**Product**
A walking light-and-sound toy robot: a white and blue humanoid that strides across a table or floor. A toy brand sells it in its own range. A contract factory makes it and assembles it by hand.

**Who it is for**
- Children from four years up, playing indoors.
- Parents who fit the cells themselves.

**What it must do**
- Stride forward with both legs visibly moving, body upright, at 20 mm/s or more on a smooth level surface.
- Flash and play sounds at the press of a chest button, with a light behind a visor.
- Have arms and a helmet that a child can turn and that stay where they are put. One arm ends in a hand, the other in a gun.
- Stand on a 10 degree slope with the arms in any position.

**Size and mass**
- Up to 200 mm high, 160 mm wide and 90 mm deep, with the arms hanging.
- Up to 250 g with cells.

**Power**
- 4.5 V from three AAA cells, each up to 10.5 mm across and 44.5 mm long.
- Two hours of walking on one set.

**What it must survive**
- 50 N down on the shoulders.
- 10 N sideways on a boot or a hand.
- 30 N on the chest button.
- A child holding the legs while it runs.

**Safety**
- EN 71-1, ASTM F963 and IEC 62115.
- The cells are reached only with a tool, and the cover's fastener stays with the cover.

**Making**
- 200,000 a year.
- Cheap product: cost decides between solutions that both work.
- No adjusting on the line, and no part or plug that can go in the wrong way.

**Design reasoning**

**1. What the loads come to at the feet**

I allow 175 g with cells, which is 1.7 N. With 50 N on the shoulders each leg carries (50 + 1.7) / 2 = 25.9 N. A 10 N sideways pull at the sole acts 85 mm below the hip, so it gives 850 N mm there. These two cases size the legs.

**2. Stepping without lifting a foot**

A true walk must bring the centre of mass over one boot at every step. That needs a second, sideways motion, and a child who moves an arm upsets it. Driven wheels under stiff legs are simpler, but the legs must be seen to stride.

So both boots stay down and slide past each other on small wheels that turn only forward. The boot that swings back locks and pushes the body ahead while the other rolls. Each boot has two 10 mm wheels with TPE tyres. A pawl falls by its own weight into 24 ratchet teeth, so lost motion is at most π × 10 / 24 = 1.3 mm a stroke. Wheels and pawls stay dry, because grease would hold a pawl up.

A wheel put in back to front wouldn't lock. Its ratchet side is therefore hollow, and on that side the boot's axle bosses reach 2 mm further in. A turned wheel keeps the boot 1.6 mm open.

**3. Level soles, upright body**

Each thigh is 26 mm from hip to knee. A rear link of the same length, set 7.5 mm behind and 5.5 mm below it, makes a parallelogram, so the sole stays level without a second drive.

**4. One motor for both legs**

Two motors would need their strokes kept in step and would draw more from the cells. One size 130 motor drives two cranks half a turn apart. Each crank pin has a throw of 2.8 mm and runs in a slotted bar, 14 mm above the hip. The thigh swings asin(2.8 / 14) = 11.5 degrees each way.

Lying across the body, the motor and its shaft take 34 mm, so they don't fit between the leg bars, which leave 22.4 mm. Higher in the chest they would fit, but a spur train needs three stages of about 4.4 to 1. I stand the motor upright in the chest with a worm on its shaft: 24 × 36 / 10 = 86.4 to 1 in two stages. The worm's lead angle is 4.8 degrees, so friction above 0.083 holds the legs when the motor is off. Turned round, the gear that the worm drives would leave the legs still. A collar of 4.8 mm bore in the right gearbox half takes its 4.2 mm hub but not its 6.3 mm pinion, which would hold the gearbox 2.6 mm open.

- Speed: 6,500 / 86.4 = 75 rpm, or 1.25 turns a second. The boots change over with the crank pins level, when they stand 10.2 mm apart. With the full lost motion, 2 × (10.2 − 1.3) × 1.25 = 22 mm/s.
- Torque at the crank, with the worm greased to a friction near 0.1: 0.7 × 86.4 × 0.4 = 24 mN m.
- Push at the knee, with the pin at its highest as the boot swings back: 24 / 2.8 × 16.8 / 26 = 5.5 N, three times the toy's weight.

**5. When a child holds the legs**

The output gear turns freely on the crankshaft. A spring presses it with 7 N on a keyed disc with six 35 degree dogs, and it clicks over them under overload. I estimate slip at 37 mN m for a friction of 0.2. It could range from 26 to 60, and the upper end is close to the motor's stall. The motor therefore also needs its own resettable fuse, which isn't in the model yet.

**6. Legs that overhang their rods**

The worst case for the hip rod is a leg standing on its front wheel, 20 mm ahead of the knee. At the end of the swing the link's lever is only 6.25 mm, so the link pulls 25.9 × 20 / 6.25 = 83 N and the knee takes 109 N. On the rear wheel the link is pressed with 25.9 × 27 / 6.25 = 112 N. The hip rod overhangs 12.9 mm: 109 × 12.9 / 4.21 = 334 MPa in a 3.5 mm rod. A 2 mm rod would see about 1,800 MPa. Soft wire has little margin at 334 MPa, so the rods are bolt steel 23MnB4, hardened; in class 8.8 it yields at 640 MPa. The link rod sees at most 112 × 15.8 / 4.21 = 420 MPa. The sideways pull gives 202 MPa.

**7. Cells on the back, wheels in the heels**

Crosswise, the cells and their contacts need 48 mm, or 51 mm with walls. The chest is 56.6 mm wide, so no room remains beside them for the 6.9 mm power switch. Upright they take a bay of 32 × 48 × 10.7 mm, with the switch beside it. Their weight pulls backward, so the rear wheels stand 27 mm behind the knee and the front ones 20 mm ahead.

**8. Joints that stay where they are put**

O-rings squeezed by 0.3 mm make shoulders and helmet stiff, with no spring or detent to assemble. A 12 g arm with its centre 40 mm out needs only 5 mN m. With 10 N at the fingertips, 80 mm below the shoulder, the 8.4 mm peg sees 800 / 58.2 = 14 MPa, or some 28 at the sharp corner of its root; ABS yields near 40.

A plain wrist would let the hand in back to front. A tongue on the front of its flange then meets a rib in the rear half of the cuff, and keeps the arm 2.2 mm open.

**9. Keeping wires out of moving limbs**

Board, speaker, switch and cells all sit in the rear half of the torso, and no wire enters an arm or a leg. The board stands behind the chest button, backed by a fin of the gearbox. The cells' minus lead and the speaker's pair rise in a channel behind the gearbox, clear of the cranks.

Supply and lamp need two wires each, and with like plugs a swap would leave the toy dead. The four plugs therefore have two, three, four and five poles. Each has two keys, which stand further apart on a wider plug, so it enters only its own socket.

**10. Shells for 200,000 a year**

- Shells, bars and links: injection-moulded ABS. Torso, head and limbs are halves that meet in a stepped lip. Skins are mostly 1.0 to 1.1 mm with 1.5 degrees of draft, and seats are 1.4 mm.
- Windows in side walls lean 3 degrees, so cavity and core can shut on each other. Slides are kept to places such as the finger gaps, ear holes and door slots.
- Visor and chest inserts: moulded PC, because light must pass.
- Gears, cranks, wheels and pawls: moulded acetal, which runs well on steel.
- Shafts, rods and pins: headed from wire and nickel-plated.
- Contacts: stamped steel. Springs: coiled.

**Bought parts**

Motor and its capacitor, speaker, switches, lamp, connectors, cells, O-rings, E-clips, a threaded insert, the captive door screw, and 26 tapping screws of one diameter in three lengths.

**Assembly**

1. Lay gear shaft, link rod, motor with worm, gears and clutch in the right gearbox half. Close it with three screws.
2. Press on the cranks. Their flats allow one position only, half a turn apart. Add leg bars, hip rod and clip.
3. Close each thigh round its link, and each boot round its wheels, pawls and the knee. Push the leg on its bar and drive the hip screw.
4. Fit insert, speaker, switch and contacts in the rear torso. Add the drive, the board and the back of the head, then plug in.
5. Close the arms round hand and gun, stretch on the shoulders' O-rings, and cement on the forearm panel.
6. Lay the chest face down with its button, inserts, caps and arms. Lower the back on it and drive six screws.
7. Close the face over the visor. Fit the helmet with its cemented ear caps, then cells and door.

**Service**

The family opens only the battery door: three tongues and one captive M2 screw. The factory can reopen limbs by their screws. The cemented ear caps must be broken to free the helmet, which I accept at this price.

**Check against the brief**

- Size: met; 180 of 200 mm high, about 140 of 160 wide over the elbow bosses, 79 of 90 deep in the stride.
- Mass: met by estimate, 175 of 250 g.
- Visible stride, upright body: met; the thighs swing 11.5 degrees each way and the links keep the soles level.
- Speed: to be tested on fresh cells, where it is 22 mm/s at the worst ratchet position, less what the play in slots, knees and pins takes. Missed by estimate on part-used ones: at 1.2 V each, 22 × 3.6 / 4.5 = 18 mm/s. The gears need a lower ratio, with torque and clutch worked out again.
- Slope: missed. Facing downhill the toy rolls away, because its wheels turn freely forward; this way of walking brings that with it. Against tipping I estimate 10 degrees with the arms hanging, but it tips backward at about 8 with both arms fully back, and forward just under 10 with both level forward. Longer boots would cure the tipping and look clumsy. They are needed all the same before release, with the wheels further apart and the rods worked out again for the higher loads. Against rolling, the two front wheels must together get a drag of more than 1.7 × sin 10° = 0.3 N, because the rear ones hardly bear when the toy faces downhill with its arms forward.
- 4.5 V from three AAA cells: met; 3 × 1.5 V in series. They stand 10.7 mm apart, and the longest leaves 48.1 − 1.2 − 44.5 = 2.4 mm for its spring.
- Two hours: to be tested. I estimate up to 0.22 A walking, or 0.44 Ah.
- Arms and helmet hold: to be tested.
- Light and sound: lamp, speaker and button are drawn; the board's sound chip, transistors and chest lamps have still to be added. Loudness to be tested.
- 50 N on the shoulders, 10 N on boot or hand: rods and shoulder peg hold by calculation; shells, leg bars and rear links to be tested.
- 30 N on the button: to be tested. The whole push passes through the small switch. Unless that is rated for it, the button needs a stop of its own.
- Held legs: to be tested, because the clutch depends on friction. At its upper end the sides of the leg bars' slots come near 40 MPa, where ABS yields, so these 1.8 mm sides must be made wider.
- Cell access: met; the screw takes a screwdriver, and its 4 mm clip can't pass the door's 2.2 mm hole. The three standards: to be tested.
- No adjusting: met, because worm and cranks are pressed on to a stop.
- Nothing fits wrongly: missed. Wheels, hand, worm-driven gear and plugs are shaped against it, but a pawl also goes in the wrong way round, and then its wheel doesn't lock. A single unlocked wheel can pass a walking test on the line, so each wheel has to be tried on its own. The wheel's 4.5 mm hollow doesn't fit in the pawl's 4.2 mm hub, and the heel leaves no room for a larger one. Before release the longer boots must make that room, and the pawl must get a shape that fits only one way. The model still lacks this shape, as well as the longer boots with their wheels further apart, the rods to suit them and the drag on the front wheels. Contacts and helmet need keys too: a double contact fits upside down and the single ones can be swapped, which leaves a cell without its spring, and the helmet fits back to front.
- Cost: not costed.

design.py (build123d, millimetres) builds the pieces and their assembly, and ends with product, the parts list, where each made piece names the folder of its shop programs. Its other words: bodies: what moves as one, the first standing still; joins: how the copies of a body hold; joints: a tree, each at 0 in the pose drawn; holds_by: the pair that keeps a setting, or hand, or load; loops: pins that close a linkage; couples: gears, screws, belts and cables; followers: pushed along until they touch; rolls: how it runs on the floor; cables: drawn only; order: each copy with the way it comes from, and how far; show: about six seconds of the product at work; along: threaded on before the wire is fixed; yearly: how many are made in a year; spec: the ratings, loads, sizes and flows of such a product; drives: what moves each axis. Part 1 of 3:

FILE: design.py
"""Walking light-and-sound toy robot: one motor swings both legs, and one-way wheels in the boots turn the swing into a walk."""

import math
from bisect import bisect
from functools import cache
from itertools import accumulate

from build123d import *


# Half shells are drawn lying on their parting face: X across, Y up the robot, Z out of the mould.
# Rows of a skin: (level, from, to, height of one half, height of the other, fullness); 2 is an ellipse, 4 nearly square.

# ---- Mouldings and screws
WALL, SKIN, LIMB_SKIN = 1.4, 1.1, 1.0  # of seats and the face; of the torso and the back of the head; of forearms, thighs and boots
DRAFT = 1.5  # of skins
CORE_DRAFT = 0.6  # of bosses, wells and ribs
SHUT_OFF = 3  # lean of a window's edges, beside which cavity and core shut on each other
GATE_SCAR = 0.5  # room for what a gate leaves standing
CORNER_R = 0.6  # of inside corners, half a wall
RIB = 1.0
FAR = 30  # reaches out of any half shell
PRESS, CRUSH = 0.04, 0.09  # interference of a hub on a steel shaft, and of narrow flats that grip one
LIP_W, LIP_H = 0.4, 0.6  # the stepped lip of every seam
SEAM_GAP = 0.2  # the dark line down thighs and boots
SLIP = 0.1  # play of laid-in pieces
RUN, PLAY = 0.15, 0.2  # running play at shafts and journals, and between other mouldings
PEG_D, PEG_L = 2.4, 3
GLUE = 0.1  # play of cemented pegs
SQUEEZE = 0.3  # off the cord of the O-rings that make shoulders and helmet stiff
SCREW_D, SCREW_HEAD_D, SCREW_HEAD_H = 2.3, 4.4, 1.9
SHORT_SCREW, LONG_SCREW, PELVIS_SCREW_L = 6, 8, 16
PILOT_D, CLEAR_D, BOSS_D, WELL_D = 1.9, 2.5, 4.6, 4.9
SPIGOT = 0.8  # each screw boss enters the other half and locates it
SEAT = SPIGOT + WALL  # floor of a screw well
SHAFT_D, ROD_D, LEAD_IN = 2, 3.5, 0.3
PIN_L, GEAR_SHAFT_L = 11, 16  # axles, pawl pins and link pins; the compound gear's shaft
CLIP_D, CLIP_T, GROOVE_D, GROOVE_W = 6, 0.6, 2.3, 0.65  # E-clip DIN 6799 2.3

# ---- Axes
LEG_X, HIP_Y, HIP_Z = 24, -1.5, 85
THIGH_L = 26
LINK_OFFSET = (7.5, -5.5)  # the rear link's pins from hip and knee
CRANK_RISE, THROW = 14, 2.8
CRANK_Z = HIP_Z + CRANK_RISE
STRIDE = math.degrees(math.atan(THROW / CRANK_RISE))  # each thigh's angle with the crank pins level
KNEE_Z = HIP_Z - THIGH_L * math.cos(math.radians(STRIDE))
SHOULDER, SHOULDER_SLANT = (43.3, 130), 28
ARM_SWING = 90
ARM_POSE = {"right": 27, "left": 20}  # forward from hanging
EAR_Z = 159.5

# ---- Torso: front and rear halves
TRUNK = [(69.7, -3, 3, 3.5, 3, 2.2), (70.5, -6.5, 6.5, 8, 6.5, 2.4), (72.2, -10.5, 10.5, 12.5, 10, 2.8), (76, -15.8, 15.8, 15.8, 13, 3.6),
         (79, -16.4, 16.4, 16.5, 13.8, 4.4), (94, -16.4, 16.4, 17.3, 14, 4.4), (103.5, -17.3, 17.3, 17.9, 14, 3.2), (109.5, -21.5, 21.5, 19.5, 14.5, 2.8),
         (115, -26.4, 26.4, 20.2, 15, 2.8), (124, -28.3, 28.3, 21, 15.5, 3), (133, -27.5, 27.5, 19.8, 15.5, 3), (139, -24.5, 24.5, 16.6, 14.5, 2.8),
         (142.5, -21.5, 21.5, 12, 11.5, 2.6), (144.5, -19.3, 19.3, 6.5, 6.5, 2.4), (145.2, -17, 17, 3.5, 3.5, 2.4)]
BELT_RING = [(100.6, -18.4, 18.4, 19, 15.2, 3.6), (103.3, -18.3, 18.3, 18.9, 15.1, 3.6)]
BELT = [(94.5, -20.6, 20.6, 16.2, 13, 2.8), (100.9, -19.1, 19.1, 16, 12.8, 2.8)]
NECK = [(139.5, -10.6, 10.6, 10.6, 10.6, 2), (146.7, -10.4, 10.4, 10.4, 10.4, 2)]
NECK_STEM, NECK_FLANGE = (6.5, 5.5, 145.8, 149), (8.3, 7.2, 148.5, 149.6)  # half width, half depth, from, to
NECK_BORE = (4.5, 3.5)
# Shoulder rows: (top x, top z, bottom x, bottom z, height, fullness)
SHOULDER_DOME = [(13, 139, 13, 124, 7, 2.2), (17.6, 144.4, 17.6, 119, 9.5, 2.2), (22.7, 147.8, 22.7, 116, 11.8, 2.3), (27.2, 149.7, 27.2, 114.5, 13.2, 2.4), (32, 150.3, 31, 116.5, 13.6, 2.4)]
ARMOUR = [(27.2, 150.3, 27.2, 115.6, 13.8, 2.4), (28.7, 152.6, 28.7, 114.2, 15.2, 2.4), (33, 153.9, 29.9, 113.8, 16.2, 2.4), (40, 153.2, 31, 113.7, 16, 2.5),
          (46.5, 150.5, 32.1, 113.8, 14.8, 2.6), (50.3, 146.3, 33.3, 114.3, 13.2, 2.6), (50.8, 144.1, 35.6, 115.5, 11.6, 2.6)]
BUTTON_Z, BUTTON_D, BUTTON_TOP, BUTTON_SEAT = 125.2, 9.5, 23.4, 19
KEYHOLE_R, KEYHOLE_ARC = 8.6, range(40, -42, -20)  # the recess round the button
BREASTPLATE = [(4.5, 104), (8.4, 110), (16.3, 114), (21.5, 117.7), (25, 122), (25.3, 131.5), (19.5, 140.3), (5, 132.8),
               *[(KEYHOLE_R * math.cos(math.radians(a)), BUTTON_Z + KEYHOLE_R * math.sin(math.radians(a))) for a in KEYHOLE_ARC], (4.6, 118.4), (3.4, 113.9)]
SHIELD = [(0.6, 81.2), (5.5, 87), (9, 91.4), (10, 96), (10, 101.5)]
SHIELD_FACETS = [(1.3, 81.4), (10, 91), (8.2, 90.8), (2, 86.4)]
BUCKLE, BUCKLE_V = [(1.6, 93.9), (4, 96.6), (5.4, 100), (4.6, 102), (2, 102.9)], [(0.5, 96.8), (2.4, 100.9)]
BELT_PAD, BELT_VENTS, VENT_SIZE = (10.6, 15.3, 95.8, 101), (11.5, 12.9, 14.3), (0.8, 96.8, 100)  # a vent's width, from, to
APRON = [(6, 74.5), (11, 93), (11, 101.2)]
RELIEF = 1.0
INSERT = [(12.7, 125.2), (19.6, 128.8), (17.5, 134.6), (11.7, 131)]
INSERT_SEAT = Plane((15.4, 129.9, 20.5), x_dir=(1, 0, -0.26), z_dir=(0.26, 0.16, 1))
INSERT_T, INSERT_FRAME, INSERT_PEG_D, INSERT_PEG_END = 1.5, 1.0, 3, 16.8
CAP_SEAT = Plane((39.2, 148.3, 8.2), x_dir=(0.65, 0, -0.25), z_dir=(0.25, 0.72, 0.65))
CAP_CENTRE, CAP_SIZE, CAP_TURN = (39.3, 149), (7, 5.4), -12
CAP_R, CAP_RISE, CAP_PEG_END = 9.5, 4.9, 2.5
BUTTON_FLANGE_D, BUTTON_FLANGE_T, BUTTON_FREE = 12, 1, 0.25  # its free travel keeps it off the switch
ARM_PEG_D, ARM_PEG_L, ARM_FLANGE_D, ARM_FLANGE_T = 8.4, 3.6, 13, 2.2
ARM_LUG_R, ARM_LUG_T = 9.3, 3.6  # the lug that meets the stop blocks
ARM_RING, ARM_RING_SEAT = (8, 1.5), 2  # O-ring's bore and cord, and the length of its seat
HIP_WINDOW = (81.2, 88.8, 11.4)  # from, to, height
SHOULDER_SCREW, BAY_SCREW, PELVIS_SCREW, PELVIS_SEAT = (33.5, 138), (12.6, 109.6), (10.9, 75.2), 10
# The back with its cell bay, door, switch and speaker
CELL_D, CELL_L, CELL_NUB, CELL_PITCH = 10.3, 44.3, 1.2, 10.7  # IEC R03 (AAA), 10.5 by 44.5 at most
BAY_X, BAY_LOW, BAY_HIGH, BAY_BACK, BAY_FLOOR, PACK_TOP = 1.5 * CELL_PITCH, 95.6, 143.7, 11.2, 12.4, 25.8
PACK_WALL, PACK_SIDE = 1.4, 1.6
WIRE_WAY = (3.2, 99, 114)  # half width, from, to: the channel between bay and gearbox
CONTACT_T, CONTACT_H, CONTACT_W, CONTACT_SLOT, TAIL_W, TAIL_L = 0.3, 10.6, 9, 0.5, 2.6, 4.3
CONTACT_R, CONTACT_HOLE_D = 0.6, 1.5  # takes the die's pilot, and in a tail the wire
DIMPLE_D, DIMPLE_H = 1.4, 0.6  # reaches the shortest plus nub, or centres a spring
CELL_Y = BAY_FLOOR + CELL_D / 2
CELL_SPRING_D, CELL_SPRING_WIRE, CELL_SPRING_FREE = 3.5, 0.3, 5.5
CELL_SPRING_L = BAY_HIGH - BAY_LOW - 2 * CONTACT_T - DIMPLE_H - CELL_L
DOOR_SEAT, DOOR_T, DOOR_RIBS = BAY_FLOOR + CONTACT_H + SLIP, 1.3, [(CELL_PITCH / 2, 3), (BAY_X - 0.75, 1.8)]  # ribs: across, depth
DOOR_TONGUES, TONGUE_W, DOOR_SCREW, DOOR_LUG_W, PILLAR_D = (-10, 0, 10), 4, (0, 91.5), 12, 6.6
DOOR_SCREW_D, DOOR_SCREW_L, DOOR_WAIST_L, DOOR_HOLE_D = 2, 6, 2.2, 2.2  # M2 captive screw
DOOR_CLIP = (1.5, 4, 0.4)  # E-clip DIN 6799 1.5 on its waist: groove, outside, thickness
DOOR_INSERT_D, DOOR_INSERT_L, DOOR_INSERT_TOP = 3, 4, DOOR_SEAT + DOOR_T - DOOR_WAIST_L
SWITCH_AT, SWITCH_SIZE, SWITCH_LEVER, SWITCH_TRAVEL, SWITCH_PITCH, SWITCH_TOP = (-21.05, 133.5), (12.7, 6.9, 8), (4, 3, 4), 4, 4.7, 23
SWITCH_BASE = SWITCH_TOP - SWITCH_SIZE[2]
SPEAKER_D, SPEAKER_H, SPEAKER_OPEN, SPEAKER_Z, SPEAKER_SEAT, POD_TOP = 20, 4, 16.8, 83.8, 15.1, 17.5
SOUND_HOLE_D, SOUND_HOLE_PITCH = 2.3, 3.5
# The board behind the chest button
BOARD_W, BOARD_H, BOARD_T, BOARD_Z, BOARD_FACE, BOARD_SCREW_X = 37, 16, 1, BUTTON_Z, 13, 14.2
BOARD_BACK = BOARD_FACE - BOARD_T
SOCKET_SIZE, PLUG_IN, PLUG_OUT, PLUG_PITCH = (3, 5.5, 3.5), 2.8, 1.2, 1.25  # 1.25 mm wire-to-board connector: width beyond its outer poles, depth, height
SOCKETS = {"supply": (BOARD_W / 2, -5.3, -90), "speaker": (-BOARD_W / 2, -5.25, 90), "motor": (8.5, BOARD_H / 2, 0), "lamp": (-10, BOARD_H / 2, 0)}  # mouth, and its turn from upward
POLES = {"supply": 2, "speaker": 3, "motor": 4, "lamp": 5}
WIRED_POLES = {2: (1, 2), 3: (1, 3), 4: (2, 3), 5: (1, 2)}  # the others stay empty
WIRE_D, WIRE_BEND, VOLTS = 0.7, 3, 4.5
TACT_H, TACT_TRAVEL = 4.3, 0.25

# ---- Head, about the ear axis
HEAD = [(-12.7, -14.4, 14.4, 16.1, 13.6, 2.4), (-9.3, -15.2, 15.2, 16.6, 14.7, 2.4), (-5, -15.9, 15.9, 17, 15.8, 2.4), (0, -16.1, 16.1, 17, 16.3, 2.3),
        (6, -15.3, 15.3, 15.9, 15.4, 2.1), (11, -12.8, 12.8, 13.2, 12.8, 2), (15, -8.4, 8.4, 8.7, 8.4, 2), (17, -3.4, 3.4, 3.4, 3.4, 2)]
CHIN = [(-16, -9.2, 9.2, 7.8, 9.7, 2.3), (20, -41.5, 41.5, 55, 36, 2.3)]  # the cone under the jaw
CHEEK = Plane((14.6, -4, 7.3), z_dir=(0.89, -0.09, 0.45))
FACE_OPENING = [(6.3, -4.5), (10.2, -2.4), (11.7, 2.8), (11.2, 7.4), (8, 11.5), (4, 13.2)]
NOSE, NOSE_FACE = [(4.3, -9.3), (2.8, -2.4)], Plane((0, -2.4, 19.5), z_dir=(0, -0.26, 1))
BROW = [(2.9, 11.1), (3.1, 15.4)]
VISOR_T, VISOR_LOW = 1.1, -6.4
HEAD_SCREW, HEAD_PEG, HEAD_PEG_D = (0, -6), (0, 13.7), 2
LAMP_Z, LAMP_D, LAMP_FLANGE_D, LAMP_POST_END = 4, 3, 3.8, -2
EAR_BOSS_D, EAR_IN, EAR_OUT, EAR_STEM_D, EAR_PIVOT_D, EAR_CAP_D, EAR_CAP_T = 7, 12.5, 16.4, 3.2, 4, 9.6, 1.3
EAR_RING, EAR_RING_SEAT, EAR_RING_ROOM = (4, 1.2), 1.7, 1.5  # O-ring under each ear cap, its seat's depth, and the room that the cap's shoulder leaves it
EAR_LEAD_IN, EAR_LEAD_ANGLE = 0.85, 20  # the cone that eases the ring into its seat, ISO 3601-2
HELMET_BAND, HELMET_SIDE = [(0, 20.4), (10.4, 18.3)], [(10.7, 17.7), (15.8, 12.8), (18.6, 5)]  # across, radius
HELMET_ROOM = [(0, 18.9), (9, 17), (14.4, 11.8), (16.4, 5)]
HELMET_ARC, HELMET_POSE = 95, 63  # its middle stands so far above the line of sight
HELMET_LUG_D, HELMET_LUG_IN, HELMET_LUG_OUT = 12.6, 16.6, 19.1
HELMET_NOTCH, HELMET_NOTCH_Z = [(11.2, -17), (10.2, -12.2), (7, -11.4), (3, -11.1)], 15  # its outline at that height
HELMET_STOP = (3.5, 7.9, 18.6)  # rib behind the head: from, to, height
HELMET_RANGE = [-45, 33]

# ---- Arms, hanging, about the middle of the shoulder joint
UPPER_ARM = [(-22, -1.4, 14.3, 7.3, 7.3, 2.2), (-14, -1.9, 14, 7.4, 7.4, 2.2), (-10.6, -2.8, 13, 7.6, 7.6, 2.2), (-8.4, -4.9, 12.1, 7.8, 7.8, 2.2),
             (0, -7.5, 8.4, 8, 8, 2.2), (6, -6.5, 5.6, 7, 7, 2.2), (10, -5, 3.4, 5, 5, 2.2)]
ARM_GAP, UPPER_ARM_WALL, CROWN_WALL = 0.2, 1.9, 1.4  # they bear a hand's push against the shoulder's stop
ARM_SCREW = (4.2, -7.6)
# Forearms: start, lean, (distance, radius) rows of barrel and cuff, and the distance of the elbow bosses and the screw
FOREARM = {"right": dict(start=(6.8, -14), lean=6.3, barrel=[(3.5, 10.5), (5.5, 12.5), (12, 14.3), (22, 15.3), (31, 14.8), (37, 13.6), (38.5, 12.4)],
                         cuff=[(34, 13), (45, 12.7), (46.3, 11.9)], boss=23, screw=29),
           "left": dict(start=(5.4, -13.3), lean=4.5, barrel=[(3.5, 11), (5.5, 13.6), (11, 15.5), (20, 16.3), (29, 15.5), (36, 13.6), (38.5, 12.6)],
                        cuff=[(36.6, 13.9), (37.6, 14.7), (41, 14.6), (42, 13.8)], boss=20.5, screw=29)}
FOREARM_CROWN = [(0, 6), (1.5, 9), (4.5, 11.4), (9, 12)]
ELBOW_BOSS_D, ELBOW_BOSS_RISE, ELBOW_DISH_D, ELBOW_DISH = 10.5, 2.3, 7.6, 0.9
CUFF_WALL, WRIST_FLANGE_T = 1.5, 1.3
CANNON_D, CANNON_L, CANNON_FLANGE_D, CANNON_FLATS = 18.4, 6.2, 21, 19.2
BARREL_D, BARREL_L, BARREL_CIRCLE, BARREL_BORE, BARRELS, BARREL_ROOT_R = 3.3, 4.2, 12.4, 1.4, 6, 0.5
PANEL = [(2, -42.5), (4.2, -38.5), (5.5, -14.5), (4.1, -14), (4, -9)]
PANEL_ROOF = [(-43, 1.2, 13.9), (-38.5, 1.9, 16.1), (-27, 2, 17.4), (-21, 3.9, 17.3), (-14.6, 4.2, 16.7), (-14, 3.1, 16), (-8.5, 3, 14.9)]  # along, the flat top's half width, height
PANEL_SEAT, PANEL_BEVEL, PANEL_PEGS, PANEL_GROOVE = 11.6, 35, (-18, -36), -27.7
FOREARM_FLAT = 0.9  # the left forearm is flattened along its front
WRIST, WRIST_FLANGE = (8.3, 7.2), (9.8, 8.4)  # half width, half depth
HAND_KEY_W, HAND_KEY_OUT, HAND_STOP_W = 4, 11, 3  # the tongue on the flange's front, and the rib in the rear cuff that stops a turned hand
PALM = [(-1.5, 0.5), (-1.5, -4), (5, -9.5), (8.8, -12), (8.6, -14.5), (6.8, -18), (12.2, -16.5), (13, -8.5), (8, 0.5)]
FINGER = [(8.7, -13), (6.8, -18.3), (0, -20.6), (-6.4, -22.2), (-6.8, -24.6), (1, -24), (9.3, -21), (12.6, -14)]
FINGER_TIPS, FINGER_W, FINGER_GAP = (-7, -4.5, -1.5, 1.5), 2.8, 1
THUMB = [(-8, 0.5), (-11.6, -11.8), (-8.6, -18), (-2.2, -15), (-4.4, -9.5), (-1, -3.5), (-1, 0.5)]
HAND_SPLIT = 5.7
KNUCKLES, CREASE = [((-9.5, -3.4), (0, -3.4)), ((7.5, -13.4), (13.5, -15.4)), ((6, -17.8), (10, -21.8)), ((-0.4, -19.8), (1.2, -24.8))], (1, 0.4)  # a crease's width and depth
HAND_BACK = Plane((3.5, -0.5, WRIST[1]), z_dir=(0.15, 0.08, 1))  # the facet beyond the ridge of the hand

# ---- Thighs, upright, about the hip; heights are (outer, inner)
THIGH = [(-25.7, -12, 12, 10.6, 12.7, 3), (-23.5, -13, 12.8, 11.5, 13.7, 3), (-19, -13, 13, 11.5, 13.6, 3), (-15.6, -12.9, 13.1, 11.3, 12.3, 3), (-11.3, -12.7, 13.3, 10.8, 7.5, (3, 3.6)),
         (-8, -12.5, 13.4, 10.3, 7.3, (3, 4)), (0, -11.9, 13.3, 8.7, 7.3, (3, 4.2)), (5, -10.2, 11, 7.4, 7.2, (2.8, 3.6)), (8, -6.6, 7, 5.4, 5.8, 2.5), (9.1, -3, 3.4, 3, 3, 2.2)]
THIGH_RIDGE = [(-17.6, -5.5, 5.5, 13, 0, 4), (-13, -5.5, 5.5, 12.7, 0, 4), (-4, -4, 4.5, 10.7, 0, 4), (3.5, -3, 3.5, 8.9, 0, 4)]
THIGH_SCREW = (-7, 0)
HUB_D, HUB_END = 6.8, LEG_X - WALL
KNEE_BOSS_D, KNEE_PEG_L, KNEE_TOP = 7.6, 3.5, {"outer": 11.7, "inner": 13.9}
KNEE_GUARD_R, KNEE_GUARD_H = 10, 5
LINK_T, LINK_W, LINK_WEB, LINK_FLANGE, LINK_EYES = 4.4, 4.4, 1.6, 1.3, (6.8, 5.8)
LINK_SLEEVE_D, LINK_SLEEVE_END, LINK_FUNNEL = 5.8, 6.3, 0.5  # the upper eye reaches through the thigh's slot to meet its rod

# ---- Boots, about the floor under the knee; heights are (outer, inner)
SEAM_JOG, JOG_LOW, JOG_HIGH = 1.7, 38, 48  # below the calf the seam lies further out
SHIN = [(17, -11, 12.5, 10, 10, 2.4), (22, -13.6, 15.5, 13.5, 13.6, 2.4), (28, -14.8, 17, 16.3, 16, 2.4), (33, -14.8, 17, 16.9, 16.6, 2.4), (38, -14, 16, 14.5, 16, 2.4),
        (43, -13, 14, 12.3, 14.6, 2.5), (48, -12.4, 12.7, 12, 13.4, 2.6), (58.5, -12.3, 12.5, 11.5, 13.1, 2.7)]
COLLAR = [(53.2, -13.3, 13.4, 12.4, 14, 2.7), (58, -13.1, 13.3, 12.3, 13.9, 2.7)]
COLLAR_TOP = 56.2  # at the seam; the rim rises toward the knee discs
FOOT = [(3, -34, 33.9, 19.6, 19.6, 2.4), (10, -33.9, 33.9, 19.6, 19.6, 2.4), (13, -33.1, 33.8, 19.3, 19.3, 2.4), (17, -30.6, 32, 17.8, 17.8, 2.4), (21, -26.8, 26.5, 15.2, 15.2, 2.3),
        (25, -21, 19.3, 11, 11, 2.2), (28.3, -13, 11, 5.5, 5.5, 2.1)]
SOLE = [(-31.5, 1, 34.3, 1, 21.8, 2.5), (-31.5, 10.4, 34.3, 14.4, 21.8, 2.5), (-31, 11.3, 33.8, 15.4, 21.1, 2.5)]
TOE_BEVEL = [(-3, -27.6, 40, 20.2, 20.2, 2.3), (32, -44.5, 42, 31, 31, 2.3)]
INSTEP, INSTEP_H, INSTEP_BEVEL = [(-18.4, 22), (-9, 22), (-9, 34.2), (-17.4, 34.2)], 5, 1
TOE_CAP, TOE_CAP_RISE = [(-40, 4), (-14, 4), (-16.5, 14.5), (-20.4, 19), (-22, 24), (-22, 30), (-40, 30)], 0.5
TOE_SLOTS, TOE_SLOT_LOW, TOE_SLOT_HIGH, TOE_SLOT_DEPTH = [(2.2, 5.4), (7.5, 10.3)], 13, 20.6, 0.65
KNEE_DISC_D, KNEE_DISC_T = 12.6, 2.5
ANKLE, ANKLE_D, ANKLE_TOP, DISH = (1, 24), 16.6, 19.4, 0.6
BOOT_SCREWS = [(-24, 15.8, 11.5), (23, 15.8, 11.5), (1.5, 48.5, 9.3)]  # with the pilot hole's depth; two bosses keep the pawls from falling over
WHEELS_X, WHEEL_D, WHEEL_W, TYRE_W, TYRE_SEAT_D = (-20, 27), 10, 5, 3, 7  # the rear wheels stand in the heels, against the weight of the cells
TYRE_STRETCH = 0.4
WHEEL_STEP_D, WHEEL_STEP = 3.9, 2  # on the ratchets' side the axle bosses reach into the wheels, so a turned wheel keeps the boot open
PAWL_LIFT = {"left": 20, "right": 39}  # until the blade meets a screw boss
RATCHET_TEETH, RATCHET_D, RATCHET_ROOT_D, PAWL_PIVOT, PAWL_CONTACT = 24, 8.4, 7.2, (2.7, 8.5), 120
PIN_BOSS_D, LINK_BOSS_D, ROD_BOSS_D = 4.2, 5.2, 7
BOSS_CORE_ENDS = (10.5, 10.5, 10.5, 8)  # behind axle and pawl pin, front then rear; the last stays a wall inside the heel

# ---- Drive
MODULE, WHEEL_TEETH, PINION_TEETH, GEAR_TEETH, SHIFT, BACKLASH = 0.5, 24, 10, 36, 0.3, 0.08
WORM_PITCH_D, WORM_TURNS = 6, 6
WORM_LEAD = math.pi * MODULE
MOTOR_Y, MOTOR_Z = 1, 116.6
MOTOR_D, MOTOR_FLATS, MOTOR_L, MOTOR_BOSS_D, MOTOR_BOSS_H, MOTOR_SHAFT_L, MOTOR_TAG_X = 20.1, 15.1, 25, 6.1, 1.6, 9, 6.6  # size 130
COMPOUND_Y = MOTOR_Y - (WORM_PITCH_D + MODULE * WHEEL_TEETH) / 2
SPUR_CENTRES = MODULE * (PINION_TEETH + GEAR_TEETH) / 2 - 0.06  # under load the bearings' play opens it
COMPOUND_Z = CRANK_Z + math.sqrt(SPUR_CENTRES ** 2 - (HIP_Y - COMPOUND_Y) ** 2)
WORM_TOP = MOTOR_Z - 2
WORM_FOOT = WORM_TOP - WORM_TURNS * WORM_LEAD
GEARBOX = [(-10.4, 76.2), (9.7, 76.2), (9.7, MOTOR_Z), (-12, MOTOR_Z), (-16.2, 112), (-16.2, 106), (-13.2, 100), (-12.6, 93), (-10.4, 84)]
GEARBOX_IN, GEARBOX_WALL = 7, 1.2
CRADLE_WALL, CRADLE_LID, CRADLE_LEDGE, CRADLE_VENT = 1.1, 7.4, 139.4, (9, 119.5, 135.5)  # the lid's inner edge; the vent's width, from, to
CRADLE_X, LEDGE_W, MOTOR_TOP = MOTOR_D / 2 + CRADLE_WALL, 2.6, MOTOR_Z + MOTOR_L
GEARBOX_OUT = GEARBOX_IN + GEARBOX_WALL
GEARBOX_SCREWS = [(4.9, 86.3), (-6.3, 80.2), (-10.6, 136.6)]
GEAR_FACE, GEAR_W, WHEEL_GEAR_W = 4.3, 2, 3  # the output gear's gate scar runs clear of the gearbox wall
GEAR_HUB_D, GEAR_HUB_END, GEAR_WEB = 5.4, -0.8, 1.5
GEAR_STOP_D, GEAR_STOP_END = 4.8, 4  # the collar round the compound gear's hub, too narrow for its pinion
CRANK_BORE, CRANKSHAFT_END, CRANK_FLAT = 2.8, 10, 1  # the flat's distance from the axis
CRANKSHAFT_D, SPRING_SEAT_D, SPRING_SEAT, SPRING_SEAT_T = CRANK_BORE + PRESS, 5.4, -6, 0.9
CLUTCH_D, CLUTCH_FACE, CLUTCH_BACK = 8.6, 3.8, 6.2
DOGS, DOG_H, DOG_RAMP, DOG_IN = 6, 0.5, 35, 2.5
CLUTCH_SPRING_D, CLUTCH_SPRING_WIRE, CLUTCH_SPRING_FREE, CLUTCH_SPRING_L = 4.5, 0.5, 8.8, GEAR_HUB_END - SPRING_SEAT  # 7 N, and 8 N over the dogs
CRANK_HUB_D, CRANK_D, CRANK_PIN_D, CRANK_IN, CRANK_OUT = 6, 9, 2.6, GEARBOX_IN, CRANKSHAFT_END + 1
BAR_IN, BAR_T, BAR_W = CRANK_OUT + PLAY, 2, 6.4
ROD_HEAD_D, ROD_HEAD_T, ROD_TIP_D, ROD_TIP_L = 5.6, 1, 2.85, 1.2  # the hip rod's head and clip keep both legs on
LINK_ROD_L, LINK_ROD_POINT, ROD_COLLAR_D, ROD_COLLAR_L = 51, 0.8, 4.6, 2  # its collar lies between the gearbox halves


# ======== Shapes that many pieces use

def rod(x, y, z0, z1, d, draft=0.0):
    """A round along Z, d across at z0; it narrows toward z1 by the draft."""
    plane, long = Plane((x, y, z0), x_dir=(1, 0, 0), z_dir=(0, 0, z1 - z0)), abs(z1 - z0)
    return Solid.make_cone(d / 2, d / 2 - long * math.tan(math.radians(draft)), long, plane) if draft else Solid.make_cylinder(d / 2, long, plane)


def peg(x, y, z0, z1, d, draft=0.0):
    """The same with a lead-in at z1."""
    body = rod(x, y, z0, z1, d, draft)
    return body.chamfer(LEAD_IN, None, [body.edges().filter_by(GeomType.CIRCLE).sort_by(Axis.Z)[-1 if z1 > z0 else 0]])


def cross_rod(x0, x1, y, d):
    """A round along X that lies in the parting face."""
    return Solid.make_cylinder(d / 2, abs(x1 - x0), Plane((x0, y, 0), x_dir=(0, 0, -1), z_dir=(x1 - x0, 0, 0)))


def drafted_rod(x0, x1, y, d):
    """The same over the parting face, with draft on both ends."""
    return cross_rod(x0 - 1, x1 + 1, y, d) & prism(rect(x0, x1, y - d, y + d), -0.2, d)


def rect(x0, x1, y0, y1):
    (x0, x1), (y0, y1) = sorted((x0, x1)), sorted((y0, y1))
    return [(x0, y0), (x1, y0), (x1, y1), (x0, y1)]


def both(points):
    """An outline from its +X half."""
    return [*points, *[(-x, y) for x, y in reversed(points)]]


def outline(points, grow=0.0, radius=0.0):
    """A closed outline through the points, moved outward by grow, with round corners."""
    corners = [Vector(p) for p in points]
    if sum(a.cross(b).Z for a, b in zip(corners, corners[1:] + corners[:1])) < 0:
        corners.reverse()
    ways = [(b - a).normalized() for a, b in zip(corners, corners[1:] + corners[:1])]
    moved = [p + Vector(a.Y + b.Y, -a.X - b.X) * (grow / (1 + a.dot(b))) for p, a, b in zip(corners, ways[-1:] + ways, ways)]
    face = Face(Wire.make_polygon(moved))
    return (face.fillet_2d(radius, face.vertices()) if radius else face).outer_wire()


def prism(points, z0, z1, draft=CORE_DRAFT, grow=0.0, radius=0.0):
    """An outline at z0 drawn to z1; it narrows on the way by the draft."""
    start = outline(points, grow, radius).moved(Pos(0, 0, z0))
    if not draft:
        return Solid.extrude(Face(start), (0, 0, z1 - z0))
    return Solid.make_loft([start, outline(points, grow - abs(z1 - z0) * math.tan(math.radians(draft)), radius).moved(Pos(0, 0, z1))], ruled=True)


def window(points, head, foot=-1, grow=0.0):
    """An opening in a side wall. It has that outline at its head, and widens toward the parting."""
    return prism(points, head, foot, -SHUT_OFF, grow)


def rib(x0, x1, y0, y1, start=0.0):
    """A rib that hangs from a shell's roof down to start."""
    return prism(rect(x0, x1, y0, y1), start, FAR, -CORE_DRAFT)


def over_parting(edges):
    return [edge for edge in edges if edge.bounding_box().max.Z > 1]


def coved(room, end=Axis.Z):
    """A room or pocket with round corners at its far end along that axis."""
    return room.fillet(CORNER_R, over_parting(room.faces().sort_by(end)[-1].edges()))


def rooted(room, *posts):
    """A room less those bosses and ribs, with their roots rounded."""
    cored = room.cut(*posts)
    return cored.fillet(CORNER_R, over_parting(new_edges(room, *posts, combined=cored)))


def below(plane):
    return Solid.make_box(600, 600, 100, Plane(plane.from_local_coords((-300, -300, -100)), plane.x_dir, plane.z_dir))


def pair(*solids):
    """Each solid and its mirror image across the middle."""
    return [*solids, *[s.mirror(Plane.YZ) for s in solids]]


def fair(rows, count):
    """Rows at even steps, on curves that pass through the given ones and never overshoot them."""
    steps = [max(math.dist(a[:2], b[:2]), math.dist(a[2:4], b[2:4]), abs(a[4] - b[4])) for a, b in zip(rows, rows[1:])]
    rates = [[(v - u) / h for u, v in zip(a, b)] for a, b, h in zip(rows, rows[1:], steps)]
    slopes = [rates[0], *([2 * p * q / (p + q) if p * q > 0 else 0 for p, q in zip(a, b)] for a, b in zip(rates, rates[1:])), rates[-1]]
    run, out = [0, *accumulate(steps)], []
    for i in range(count):
        k = min(bisect(run, s := run[-1] * i / (count - 1)), len(steps)) - 1
        t, h = (s - run[k]) / steps[k], steps[k]
        out.append([(1 + 2 * t) * (1 - t) ** 2 * a + t * (1 - t) ** 2 * h * p + t * t * (3 - 2 * t) * b + t * t * (t - 1) * h * q
                    for a, b, p, q in zip(rows[k], rows[k + 1], slopes[k], slopes[k + 1])])
    return out


def shrunk(rows, wall):
    """The rows of the surface that lies one wall further in (further out, if negative)."""
    out, sign = [], math.copysign(1, wall)
    for row in rows:
        a, b = complex(*row[:2]), complex(*row[2:4])
        u, moves, gaps = (b - a) / abs(b - a), [[], [], []], []
        for other in rows:
            p, q = (complex(*other[:2]) - a) / u, (complex(*other[2:4]) - b) / u
            gaps.append(abs(p.imag + q.imag) / 2)
            for move, (lead, gap) in zip(moves, ((p.real, p.imag), (-q.real, q.imag), (row[4] + row[6] - other[4] - other[6], gaps[-1]))):
                if abs(gap) < abs(wall):
                    move.append(sign * lead + math.sqrt(wall ** 2 - gap ** 2))
        da, db, dh = (sign * max(move) for move in moves)
        if min(gaps[0], gaps[-1]) > wall - 0.04 and min(abs(b - a) - da - db, 2 * (row[4] - dh)) > 2:
            a, b = a + u * da, b - u * db
            out.append([a.real, a.imag, b.real, b.imag, row[4] - dh, *row[5:]])
    return out


def arch(row, lean, tilt, points=16):
    """One section of a skin. Its sides lean in, its plane tilts, and its feet run on below the parting."""
    a, b, high, full = Vector(*row[:2], row[6]), Vector(*row[2:4], row[6]), row[4], row[5]
    across, half = (b - a).normalized(), (b - a).length / 2
    up, lean = Vector(-across.Y * tilt, across.X * tilt, 1), min(lean * high, 0.5 * half)
    turns = [k * math.pi / 200 for k in range(201)]
    rise = [abs(math.sin(t)) ** (2 / full) if 0 < k < 200 else 0 for k, t in enumerate(turns)]
    fine = [complex(half - (half - lean * r) * math.copysign(abs(math.cos(t)) ** (2 / full), math.cos(t)), high * r) for t, r in zip(turns, rise)]
    run = [0, *accumulate(abs(q - p) for p, q in zip(fine, fine[1:]))]
    spots = [(bisect(run, s := run[-1] * k / points) - 1, s) for k in range(1, points)]
    foot = complex(-lean, -high) / abs(complex(lean, high)) * run[-1] / points
    flat = [foot, 0j, *(fine[i] + (fine[i + 1] - fine[i]) * (s - run[i]) / (run[i + 1] - run[i]) for i, s in spots), fine[-1], fine[-1] - foot.conjugate()]
    curve = [a + across * p.real + up * p.imag for p in flat]
    spline = Edge.make_spline(curve, [curve[1] - curve[0], curve[-1] - curve[-2]], parameters=list(range(len(curve))), scale=False)
    return Wire([spline, Edge.make_line(curve[-1], curve[0])])


def stations(rows, wall):
    """The rows that a skin is lofted through."""
    count = min(max(3 * len(rows), 4), 40) if len(rows) > 2 else 3
    rows = [(*row, 0)[:7] for row in rows]
    return fair(shrunk(fair(rows, 300), wall) if wall else rows, count)


def skin(rows, wall=0.0, parting=None):
    """A smooth half body over the parting face through rows (x, y, x, y, height, fullness, lift); with a wall, the room inside it."""
    rows = stations(rows, wall)
    count, slope, sections = len(rows), math.tan(math.radians(DRAFT)), []
    for k, row in enumerate(rows):
        before, after = rows[max(k - 1, 0)], rows[min(k + 1, count - 1)]
        across = complex(row[2] - row[0], row[3] - row[1])
        runs = [complex(after[i] - before[i], after[i + 1] - before[i + 1]) / across for i in (0, 2)]
        steep = min(max(abs(r) / max(abs(r.imag), 1e-9) for r in runs), 3)
        sections.append(arch(row, slope * steep, slope * (1 - 2 * k / (count - 1))))
    return Solid.make_loft(sections).cut((parting or below(Plane.XY)).moved(Pos(0, 0, -0.2 * bool(wall)))).solid()


def plan(rows, wall):
    """The outline of a skin's room in the parting face."""
    one, other = ([Vector(*row[k:k + 2]) for row in stations(rows, wall)] for k in (0, 2))
    return Face(Wire([Edge.make_spline(one), Edge.make_line(one[-1], other[-1]), Edge.make_spline(other[::-1]), Edge.make_line(other[0], one[0])]))


def lip(room, runs, tongue, at=0.0):
    """The seam's tongue on the inner half of the wall, or the rebate that takes it, within the runs. room(d) is the room's outline, d further in."""
    (outer, inner), (z0, z1), grow = ((-LIP_W - 0.05, -0.05), (0.15, -LIP_H), 0) if tongue else ((-LIP_W - 0.1, 0.55), (-0.1, LIP_H + SLIP), PLAY)
    band = room(outer) - room(inner)
    return [Solid.extrude(Pos(0, 0, at + z0) * face, (0, 0, z1 - z0)) for run in runs for face in (band & Face(outline(run, grow))).faces()]


def seam_line(room, parting):
    """The outer part of a rim stands back from the parting, which leaves a shadow line."""
    return parting.moved(Pos(0, 0, SEAM_GAP)).cut(*[Solid.extrude(Pos(0, 0, -5) * face, (0, 0, 10)) for face in room.faces()]) & prism(rect(-50, 50, -50, 70), -4, 4, 0)


def level(rows, first=True):
    """Level rows as a skin takes them, for the first or the other half."""
    return [(x0, y, x1, y, one if first else other, full[not first] if isinstance(full, tuple) else full) for y, x0, x1, one, other, full in rows]


def turned(rows):
    """Rows of a round body from (distance down its axis, radius)."""
    return [(-r, -s, r, -s, r, 2) for s, r in reversed(rows)]


def boss(x, y):
    return rod(x, y, -1, FAR, BOSS_D, -CORE_DRAFT)


def spigot(x, y, at=0.0):
    return peg(x, y, at + 0.5, at - SPIGOT, BOSS_D - 0.1 - PLAY)


def pilot(x, y, depth, start=-1):
    return rod(x, y, start, depth, PILOT_D, CORE_DRAFT)


def peg_hole(x, y, d, depth):
    """For a peg that only lines the halves up; beyond it, the hole cores the boss."""
    return rod(x, y, -1, PEG_L + 0.5, d + PLAY, CORE_DRAFT).fuse(rod(x, y, PEG_L, depth, d - 0.4, CORE_DRAFT))


def ring_seat_d(peg_d, ring):
    """The bore that squeezes an O-ring on its peg."""
    return peg_d + 2 * (ring[1] - SQUEEZE)


def well_wall(x, y):
    return rod(x, y, -3, FAR, WELL_D + 2.2, -CORE_DRAFT)


def well(x, y, seat=SEAT):
    return rod(x, y, seat, FAR, WELL_D, -CORE_DRAFT)


def screw_way(x, y, at=0.0):
    """The socket for the other half's spigot, and the screw's hole."""
    return [rod(x, y, at - 1, at + SPIGOT, BOSS_D - 0.1), rod(x, y, at, at + SEAT, CLEAR_D)]


def flatted(z0, z1, d, flat):
    """A round along Z with one flat toward +Y."""
    return rod(0, 0, z0, z1, d) & prism(rect(-d, d, -d, flat), z0, z1, 0)


def flipped(part, plane=Plane.XY):
    """The mirror image, as a piece of its own."""
    with BuildPart() as image:
        add(part.solid().mirror(plane))
    return image.part


# ======== Torso

SHOULDER_FRAME = Pos(*SHOULDER) * Rot(Z=-SHOULDER_SLANT)


@cache
def trunk(front, wall=0.0):
    return skin(level(TRUNK, front), wall)


@cache
def shoulder(wall=0.0):
    """The armour, and the dome that joins it to the chest."""
    return skin(SHOULDER_DOME, wall).fuse(skin(ARMOUR, wall))


def neck_block(size, grow=0.0):
    wide, deep, low, high = size
    return prism(rect(-wide, wide, low, high), 0, deep + grow, grow=grow)


def torso_outside(front):
    return [trunk(front), skin(level(BELT_RING, front)), skin(level(BELT, front)), skin(level(NECK)), *pair(shoulder())]


def torso_room(front):
    return [trunk(front, SKIN), skin(level(BELT, front), SKIN), skin(level(NECK), WALL), *pair(shoulder(SKIN))]


def torso_lip(front):
    def room(more):
        sides = [plan(rows, SKIN + more) for rows in (SHOULDER_DOME, ARMOUR)]
        return plan(level(TRUNK), SKIN + more) + [plan(level(BELT), SKIN + more), *sides, *[side.mirror(Plane.YZ) for side in sides]]

    runs = [rect(s * x0, s * x1, y0, y1) for s in (1, -1) for x0, x1, y0, y1 in ((12, 30.5, HIP_WINDOW[1] + 1.4, 122), (14.5, 48, 143, 155))]
    return lip(room, [*runs, rect(-7, 7, 68, 74)], front)


def torso_ribs():
    """The shoulder bearings, their stop blocks, and the ribs that cradle the gearbox."""
    bearing = SHOULDER_FRAME * rib(-ARM_PEG_L, 0, -ARM_FLANGE_D / 2 - 0.3, ARM_FLANGE_D / 2 + 0.3, -0.5)
    stop = SHOULDER_FRAME * rib(-ARM_PEG_L - ARM_FLANGE_T - 0.3, 0, ARM_LUG_T + 0.05, ARM_LUG_T + 3, ARM_FLANGE_D / 2 + 0.4)
    under = rib(CRADLE_X - 1.6, CRADLE_X - 0.4, BAY_SCREW[1], MOTOR_Z - GEARBOX_WALL - 0.1, -0.5)  # stands on a screw's boss
    over = rib(CRADLE_X + PLAY, CRADLE_X + LEDGE_W, CRADLE_LEDGE + 0.1, CRADLE_LEDGE + 1.3, -0.5)
    strut = rib(CRADLE_X + LEDGE_W - 1.2, CRADLE_X + LEDGE_W, CRADLE_LEDGE + 0.1, TRUNK[-1][0], -0.5)  # leads a push on the shoulders into the gearbox
    beside = rib(GEARBOX_OUT + PLAY, PELVIS_SCREW[0], PELVIS_SCREW[1] - 0.5, PELVIS_SCREW[1] + 2, -0.5)  # takes a sideways pull on a leg
    return pair(bearing, stop, under, over, strut, beside)


def torso_ways():
    """The holes that both halves share: neck and shoulders."""
    wide, deep = NECK_BORE
    seat, ends = ring_seat_d(ARM_PEG_D, ARM_RING) / 2, (-ARM_PEG_L - 1, ARM_RING_SEAT - ARM_PEG_L)
    flare = Plane.YZ.location * prism(both([(seat + 0.8, -1), (seat - 0.8, 2.6)]), -FAR, FAR, 0)  # leads the O-ring into its seat
    bearing = cross_rod(-ARM_PEG_L - 1, 2, 0, ARM_PEG_D + PLAY) & window(rect(-FAR, 0.6, -FAR, FAR), ARM_PEG_D, -ARM_PEG_D)
    bores = bearing, cross_rod(-FAR, FAR, 0, 2 * seat).fuse(flare) & prism(rect(*ends, -2 * seat, 2 * seat), -0.2, 2 * seat)
    return [window(rect(-wide, wide, NECK[0][0] + 3, NECK_FLANGE[3] + 1), deep), *pair(*[SHOULDER_FRAME * bore for bore in bores])]


def cap_prism(grow=0.0):
    """The shoulder cap's outline above its slanted seat."""
    rim = Wire([Edge.make_ellipse(CAP_SIZE[0] + grow, CAP_SIZE[1] + grow)]).moved(Pos(*CAP_CENTRE, -10) * Rot(Z=CAP_TURN))
    return Solid.extrude(Face(rim), (0, 0, FAR + 10)).cut(below(CAP_SEAT.offset(-grow if grow > SLIP else 0)))


def torso_front_openings():
    low, high, deep = HIP_WINDOW
    return [*torso_ways(), rod(0, BUTTON_Z, BUTTON_SEAT - 1, BUTTON_TOP, BUTTON_D + 0.5), rod(0, BUTTON_Z, BUTTON_SEAT - 3, BUTTON_SEAT, BUTTON_FLANGE_D + 0.6),
            *pair(window(rect(11.2, 18, low, high), deep), rod(INSERT_SEAT.origin.X, INSERT_SEAT.origin.Y, INSERT_PEG_END - 1, BUTTON_TOP, INSERT_PEG_D + 1.5 * GLUE, CORE_DRAFT),
                  rod(CAP_SEAT.origin.X, CAP_SEAT.origin.Y, CAP_PEG_END - 1, 12, PEG_D + 2 * GLUE, CORE_DRAFT) & below(CAP_SEAT))]


def switch_post():
    """The outline of the angle post that stands behind the power switch, between its pins."""
    (x, y), half = SWITCH_AT, SWITCH_PITCH / 2 + 0.7
    return [(x - 3, y - half), (x + 1.6, y - half), (x + 1.6, y - half + 1.4), (x - 1.6, y - half + 1.4), (x - 1.6, y + half - 1), (x - 3, y + half - 1)]


def make_torso_front():
    plate = both(BREASTPLATE)
    with BuildPart() as room:
        add(torso_room(True))
        add(trunk(True, SKIN - RELIEF) & prism(plate, 8, FAR, 0, grow=-WALL))
        foot_rib = rib(-RIB / 2, RIB / 2, TRUNK[0][0], 83, -GEARBOX[0][0] + SLIP)  # bears on the gearbox's foot
        add(rooted(room.solid(), foot_rib, *pair(boss(*SHOULDER_SCREW))), mode=Mode.REPLACE)
        add(torso_ribs(), mode=Mode.SUBTRACT)
        add(prism(switch_post(), -0.5, FAR, -0.5), mode=Mode.SUBTRACT)
        add(pair(boss(*BAY_SCREW), boss(*PELVIS_SCREW)), mode=Mode.SUBTRACT)
        add(rod(0, BUTTON_Z, BUTTON_SEAT, FAR, BUTTON_FLANGE_D + 1), mode=Mode.SUBTRACT)
        add(pair(cap_prism(WALL), rod(CAP_SEAT.origin.X, CAP_SEAT.origin.Y, CAP_PEG_END, FAR, BOSS_D, -CORE_DRAFT),
                 rod(INSERT_SEAT.origin.X, INSERT_SEAT.origin.Y, INSERT_PEG_END, FAR, INSERT_PEG_D + 2.2)), mode=Mode.SUBTRACT)
    with BuildPart() as shell:
        add(torso_outside(True))
        add([neck_block(NECK_STEM), neck_block(NECK_FLANGE)])
        add(trunk(True, -RELIEF) & prism(plate, 8, FAR, 0, radius=1))
        add(trunk(True, -RELIEF / 3) & prism(both(APRON), 8, FAR, 0))
        add(trunk(True, -0.6 * RELIEF) & prism(both(SHIELD), 8, FAR, 0))
        add(trunk(True, -RELIEF) & prism(both(SHIELD), 8, FAR, 0, grow=-0.3).cut(*pair(prism(SHIELD_FACETS, 7, FAR, 0))))
        add(trunk(True, -1.6 * RELIEF) & prism(both(BUCKLE), 8, FAR, 0, radius=1.5).cut(prism(both(BUCKLE_V), 7, FAR, 0)))
        add(trunk(True, -0.8 * RELIEF) & Compound(pair(prism(rect(*BELT_PAD), 8, FAR, 0))))
        wide, low, high = VENT_SIZE
        add(pair(*[prism(rect(x - wide / 2, x + wide / 2, low, high), 8, FAR, 0).cut(trunk(True, -0.2 * RELIEF)) for x in BELT_VENTS]), mode=Mode.SUBTRACT)
        add(pair(prism(INSERT, 17.5, FAR, 0, grow=INSERT_FRAME, radius=1.4) & below(INSERT_SEAT.offset(RELIEF))))
        add(room.part, mode=Mode.SUBTRACT)
        add(pair(cap_prism(SLIP), prism(INSERT, 15, FAR, 0, grow=SLIP, radius=0.7).cut(below(INSERT_SEAT))), mode=Mode.SUBTRACT)
        add([*pair(spigot(*SHOULDER_SCREW), spigot(*BAY_SCREW)), prism(switch_post(), 0.5, SLIP / 2 - SWITCH_BASE, 0.5, grow=-0.02), *torso_lip(True)])
        add(pair(pilot(*SHOULDER_SCREW, 13), pilot(*BAY_SCREW, 14), pilot(*PELVIS_SCREW, 7.5)), mode=Mode.SUBTRACT)
        add(torso_front_openings(), mode=Mode.SUBTRACT)
    return shell.part


BAY = rect(-BAY_X, BAY_X, BAY_LOW, BAY_HIGH)
PACK_X = BAY_X + PACK_SIDE
PACK = rect(-PACK_X, PACK_X, BAY_LOW - PACK_WALL, BAY_HIGH + PACK_WALL)
SWITCH_POCKET = rect(SWITCH_AT[0] - SWITCH_SIZE[1] / 2 - RUN, -BAY_X - 0.4, SWITCH_AT[1] - SWITCH_SIZE[0] / 2 - RUN, SWITCH_AT[1] + SWITCH_SIZE[0] / 2 + RUN)
SOUND_HOLES = [(0, 0), *[(ring * SOUND_HOLE_PITCH * math.cos(k * math.pi / 3 / ring), ring * SOUND_HOLE_PITCH * math.sin(k * math.pi / 3 / ring))
                         for ring in (1, 2) for k in range(6 * ring) if ring == 1 or k not in (2, 3, 4)]]  # none under the door's pillar
LINK_ROD = (HIP_Y + LINK_OFFSET[0], HIP_Z + LINK_OFFSET[1])


def torso_rear_openings():
    rod_y, rod_z = LINK_ROD
    slot = window(rect(12, 18, rod_z - ROD_D / 2, rod_z + ROD_D / 2), rod_y + ROD_D / 2 + SLIP)  # the body's weight rests here on the link rod
    hub = window(rect(12, 18.5, rod_z, HIP_Z + HUB_D / 2 + 0.5), HIP_Y + HUB_D / 2 + 0.6)
    tails = [prism(rect(s * CELL_PITCH - TAIL_W / 2 - 0.2, s * CELL_PITCH + TAIL_W / 2 + 0.2, end, end + s), BAY_BACK - 1, BAY_FLOOR, 0) for s, end in ((1, BAY_LOW), (-1, BAY_HIGH))]
    x, z = SWITCH_AT
    run, wide = (SWITCH_LEVER[0] + SWITCH_TRAVEL + 1) / 2, (SWITCH_LEVER[1] + 1) / 2
    lever = prism(rect(x - wide, x + wide, z - run, z + run), SWITCH_TOP - 0.5, SWITCH_TOP + WALL, 0)
    return [*torso_ways(), *pair(slot, hub, *screw_way(*SHOULDER_SCREW), *screw_way(*BAY_SCREW), rod(*PELVIS_SCREW, PELVIS_SEAT, -1, CLEAR_D, -CORE_DRAFT)), *tails, lever,
            *[rod(x, SPEAKER_Z + y, SPEAKER_SEAT + 0.5, POD_TOP, SOUND_HOLE_D) for x, y in SOUND_HOLES]]


def tongue_slots():
    """Through the bay's upper wall, for the door's tongues."""
    return [prism(rect(x - TONGUE_W / 2 - RUN, x + TONGUE_W / 2 + RUN, BAY_HIGH - 0.5, BAY_HIGH + FAR), DOOR_SEAT, DOOR_SEAT + DOOR_T + PLAY, 0) for x in DOOR_TONGUES]


def contact_slots():
    """Posts with lips at both ends of the bay; the contact plates slide down behind the lips."""
    posts = []
    for end, way in ((BAY_LOW, 1), (BAY_HIGH, -1)):
        ledge = (end + way * CONTACT_SLOT, end + way * (CONTACT_SLOT + 1.05))
        for x in (-BAY_X, way * CELL_PITCH / 2, BAY_X):
            posts.append(prism(rect(x - 1.4, x + 1.4, *ledge), BAY_FLOOR - 0.1, CELL_Y + 1.5, 0.55) & prism(BAY, 0, FAR, 0, grow=0.5))
            posts.append(prism(rect(x - 0.6, x + 0.6, end - way * 0.5, sum(ledge) / 2), BAY_FLOOR - 0.1, CELL_Y + 1.5, 0.55))
    return posts


def post_cores():
    """The board's posts are cored from the bay."""
    return pair(rod(BOARD_SCREW_X, BOARD_Z, BAY_FLOOR + 1, SHORT_SCREW + WALL - BOARD_BACK, 2.9, CORE_DRAFT))


def bay_pocket():
    """Its corners are round, but for the two in which the contact plates stand."""
    pocket = prism(BAY, BAY_FLOOR, FAR, -0.5)
    return pocket.fillet(CORNER_R, pocket.edges().group_by(Axis.Z)[0].filter_by(Axis.Y) + pocket.edges().group_by(Axis.Z)[1])

def make_torso_rear():
    half, low, high = WIRE_WAY
    pelvis_well_wall = rod(*PELVIS_SCREW, PELVIS_SEAT - 1.2, FAR, WELL_D + 1.9).cut(prism(rect(0, GEARBOX_OUT + 0.35, GEARBOX[1][1] - PLAY, HIP_Z), 0, PELVIS_SEAT - 0.4, 0))
    with BuildPart() as room:
        add(torso_room(False))
        add([prism(BAY, -0.2, BAY_FLOOR, 0.5, grow=0.15), prism(SWITCH_POCKET, SWITCH_TOP, -0.2, -0.5)])
        add(rod(0, SPEAKER_Z, -0.2, SPEAKER_SEAT, SPEAKER_D + 0.5, 0.5))
        add(rod(0, SPEAKER_Z, 10, POD_TOP - WALL, SPEAKER_OPEN))
        add(prism(BAY, BAY_BACK, FAR, -0.5, grow=PACK_WALL - 0.1), mode=Mode.SUBTRACT)  # the bay's tub
        board_post = rod(BOARD_SCREW_X, BOARD_Z, -BOARD_BACK, BAY_BACK + 0.5, BOSS_D, -CORE_DRAFT)
        add(rooted(room.solid(), *pair(well_wall(*SHOULDER_SCREW), board_post)), mode=Mode.REPLACE)
        add(torso_ribs(), mode=Mode.SUBTRACT)
        add(pair(rib(half, half + RIB, low, high, GEARBOX[1][0] + SLIP)), mode=Mode.SUBTRACT)  # the gearbox lies on these and shuts the wires in between them
        add(pair(rib(13.9, 17, LINK_ROD[1] - 3.5, LINK_ROD[1] + 5.5, -0.5)), mode=Mode.SUBTRACT)  # cheeks of the link rod's slots
        add(pair(well_wall(*BAY_SCREW), boss(*PELVIS_SCREW), pelvis_well_wall), mode=Mode.SUBTRACT)
    with BuildPart() as shell:
        add(torso_outside(False))
        add([neck_block(NECK_STEM), neck_block(NECK_FLANGE)])
        add([prism(PACK, 0, PACK_TOP, 0.5, radius=1.5), prism(SWITCH_POCKET, 0, SWITCH_TOP + WALL, 0.5, grow=WALL + 0.1, radius=0.8)])
        add([rod(0, SPEAKER_Z, 0, POD_TOP, SPEAKER_D + 3.2, 1), rod(*DOOR_SCREW, POD_TOP - 0.5, DOOR_SEAT, PILLAR_D, CORE_DRAFT)])
        add(pair(rod(*PELVIS_SCREW, 0, PELVIS_SEAT, BOSS_D + 0.2, CORE_DRAFT)))
        add(room.part, mode=Mode.SUBTRACT)
        divider = prism(rect((CELL_PITCH - WALL) / 2, (CELL_PITCH + WALL) / 2, BAY_LOW + 8, BAY_HIGH - 8), BAY_FLOOR - 0.5, BAY_FLOOR + 2.2)  # between the cells
        add([rooted(bay_pocket(), *pair(divider)), *tongue_slots()], mode=Mode.SUBTRACT)
        add(prism(rect(-DOOR_LUG_W / 2 - PLAY, DOOR_LUG_W / 2 + PLAY, BAY_LOW - 3, BAY_LOW + 1), DOOR_SEAT, FAR, -CORE_DRAFT), mode=Mode.SUBTRACT)  # for the door's lug
        add(contact_slots())
        add(pair(board_post))
        add([*pair(pilot(BOARD_SCREW_X, BOARD_Z, SHORT_SCREW - BOARD_BACK, -BOARD_FACE)), *post_cores()], mode=Mode.SUBTRACT)
        add([*pair(well(*SHOULDER_SCREW), well(*BAY_SCREW), well(*PELVIS_SCREW, PELVIS_SEAT)), rod(*DOOR_SCREW, DOOR_INSERT_TOP, DOOR_SEAT, DOOR_CLIP[1] + 0.5),
             rod(*DOOR_SCREW, DOOR_INSERT_TOP - DOOR_INSERT_L - 0.5, DOOR_SEAT, DOOR_INSERT_D)], mode=Mode.SUBTRACT)
        add(torso_lip(False), mode=Mode.SUBTRACT)
        add(torso_rear_openings(), mode=Mode.SUBTRACT)
    return flipped(shell.part)


def make_battery_door():
    """It lies sunk in the bay's rim, with three tongues at the top and a screwed lug at the bottom."""
    with BuildPart() as door:
        with BuildSketch(Plane.XY.offset(-DOOR_SEAT)):
            with Locations((0, (BAY_LOW + BAY_HIGH) / 2)):
                RectangleRounded(2 * BAY_X - PLAY, BAY_HIGH - BAY_LOW - PLAY, 0.5)
            with Locations(*[(x, BAY_HIGH) for x in DOOR_TONGUES]):
                RectangleRounded(TONGUE_W, 2 * PACK_WALL, 0.5)
            add(Face(outline(both([(2.6, DOOR_SCREW[1] - PILLAR_D / 2), (DOOR_LUG_W / 2, BAY_LOW - 0.4), (DOOR_LUG_W / 2, BAY_LOW + 4)]), radius=1.5)))
            with Locations(DOOR_SCREW):
                Circle(DOOR_HOLE_D / 2, mode=Mode.SUBTRACT)
        extrude(amount=-DOOR_T)
        chamfer(door.faces().sort_by(Axis.Z)[0].outer_wire().edges(), LEAD_IN)
        for x, depth in DOOR_RIBS:  # they run between the cells and along the edges
            add(pair(prism(rect(x - RIB / 2 - 0.05, x + RIB / 2 + 0.05, BAY_LOW + 2.5, BAY_HIGH - 2.5), -DOOR_SEAT, depth - DOOR_SEAT)))
        inside = door.faces().filter_by(Plane.XY).sort_by(SortBy.AREA)[-2:].sort_by(Axis.Z)[-1]
        fillet([edge for root in inside.inner_wires() for edge in root.edges().filter_by(Axis.Y) if abs(edge.center().X) < BAY_X - RIB], CORNER_R)
    return door.part


def make_chest_button():
    with BuildPart() as button:
        with BuildSketch(Plane.XZ):
            with BuildLine():
                r, foot, stem = BUTTON_D / 2, -BUTTON_FLANGE_T, BOARD_FACE + TACT_H + BUTTON_FREE - BUTTON_SEAT
                top = BUTTON_TOP - BUTTON_SEAT
                Polyline((0, top), (0, stem), (1.2, stem), (1.3, top - 1.4), (r - 1.2, top - 2.2), (r - 1.1, foot), (BUTTON_FLANGE_D / 2, foot), (BUTTON_FLANGE_D / 2, 0), (r + 0.05, 0), (r, top - 1.7))
                TangentArc((0, top), (r, top - 1.7), tangent=(1, 0))
            make_face()
        revolve(axis=Axis.Z)
    return button.part


@cache
def make_left_chest_insert():
    with BuildPart() as insert:
        add(prism(INSERT, 15, FAR, 0, radius=0.7).cut(below(INSERT_SEAT)) & below(INSERT_SEAT.offset(INSERT_T)))
        chamfer(insert.faces().sort_by(Axis(INSERT_SEAT.origin, INSERT_SEAT.z_dir))[-1].edges(), 0.35)
        add(peg(INSERT_SEAT.origin.X, INSERT_SEAT.origin.Y, INSERT_SEAT.origin.Z + 0.8, INSERT_PEG_END, INSERT_PEG_D))  # the peg leads the lamp's light in
    return insert.part


def make_right_chest_insert():
    return flipped(make_left_chest_insert(), Plane.YZ)


@cache
def make_left_shoulder_cap():
    ball = lambda rise: Solid.make_sphere(CAP_R, Plane(CAP_SEAT.offset(rise - CAP_R).origin, x_dir=-CAP_SEAT.z_dir, z_dir=CAP_SEAT.x_dir))
    with BuildPart() as cap:
        add(cap_prism() & ball(CAP_RISE))
        add(ball(1.9), mode=Mode.SUBTRACT)
        add(peg(CAP_SEAT.origin.X, CAP_SEAT.origin.Y, CAP_SEAT.origin.Z + 4, CAP_PEG_END, PEG_D))
    return cap.part


def make_right_shoulder_cap():
    return flipped(make_left_shoulder_cap(), Plane.YZ)
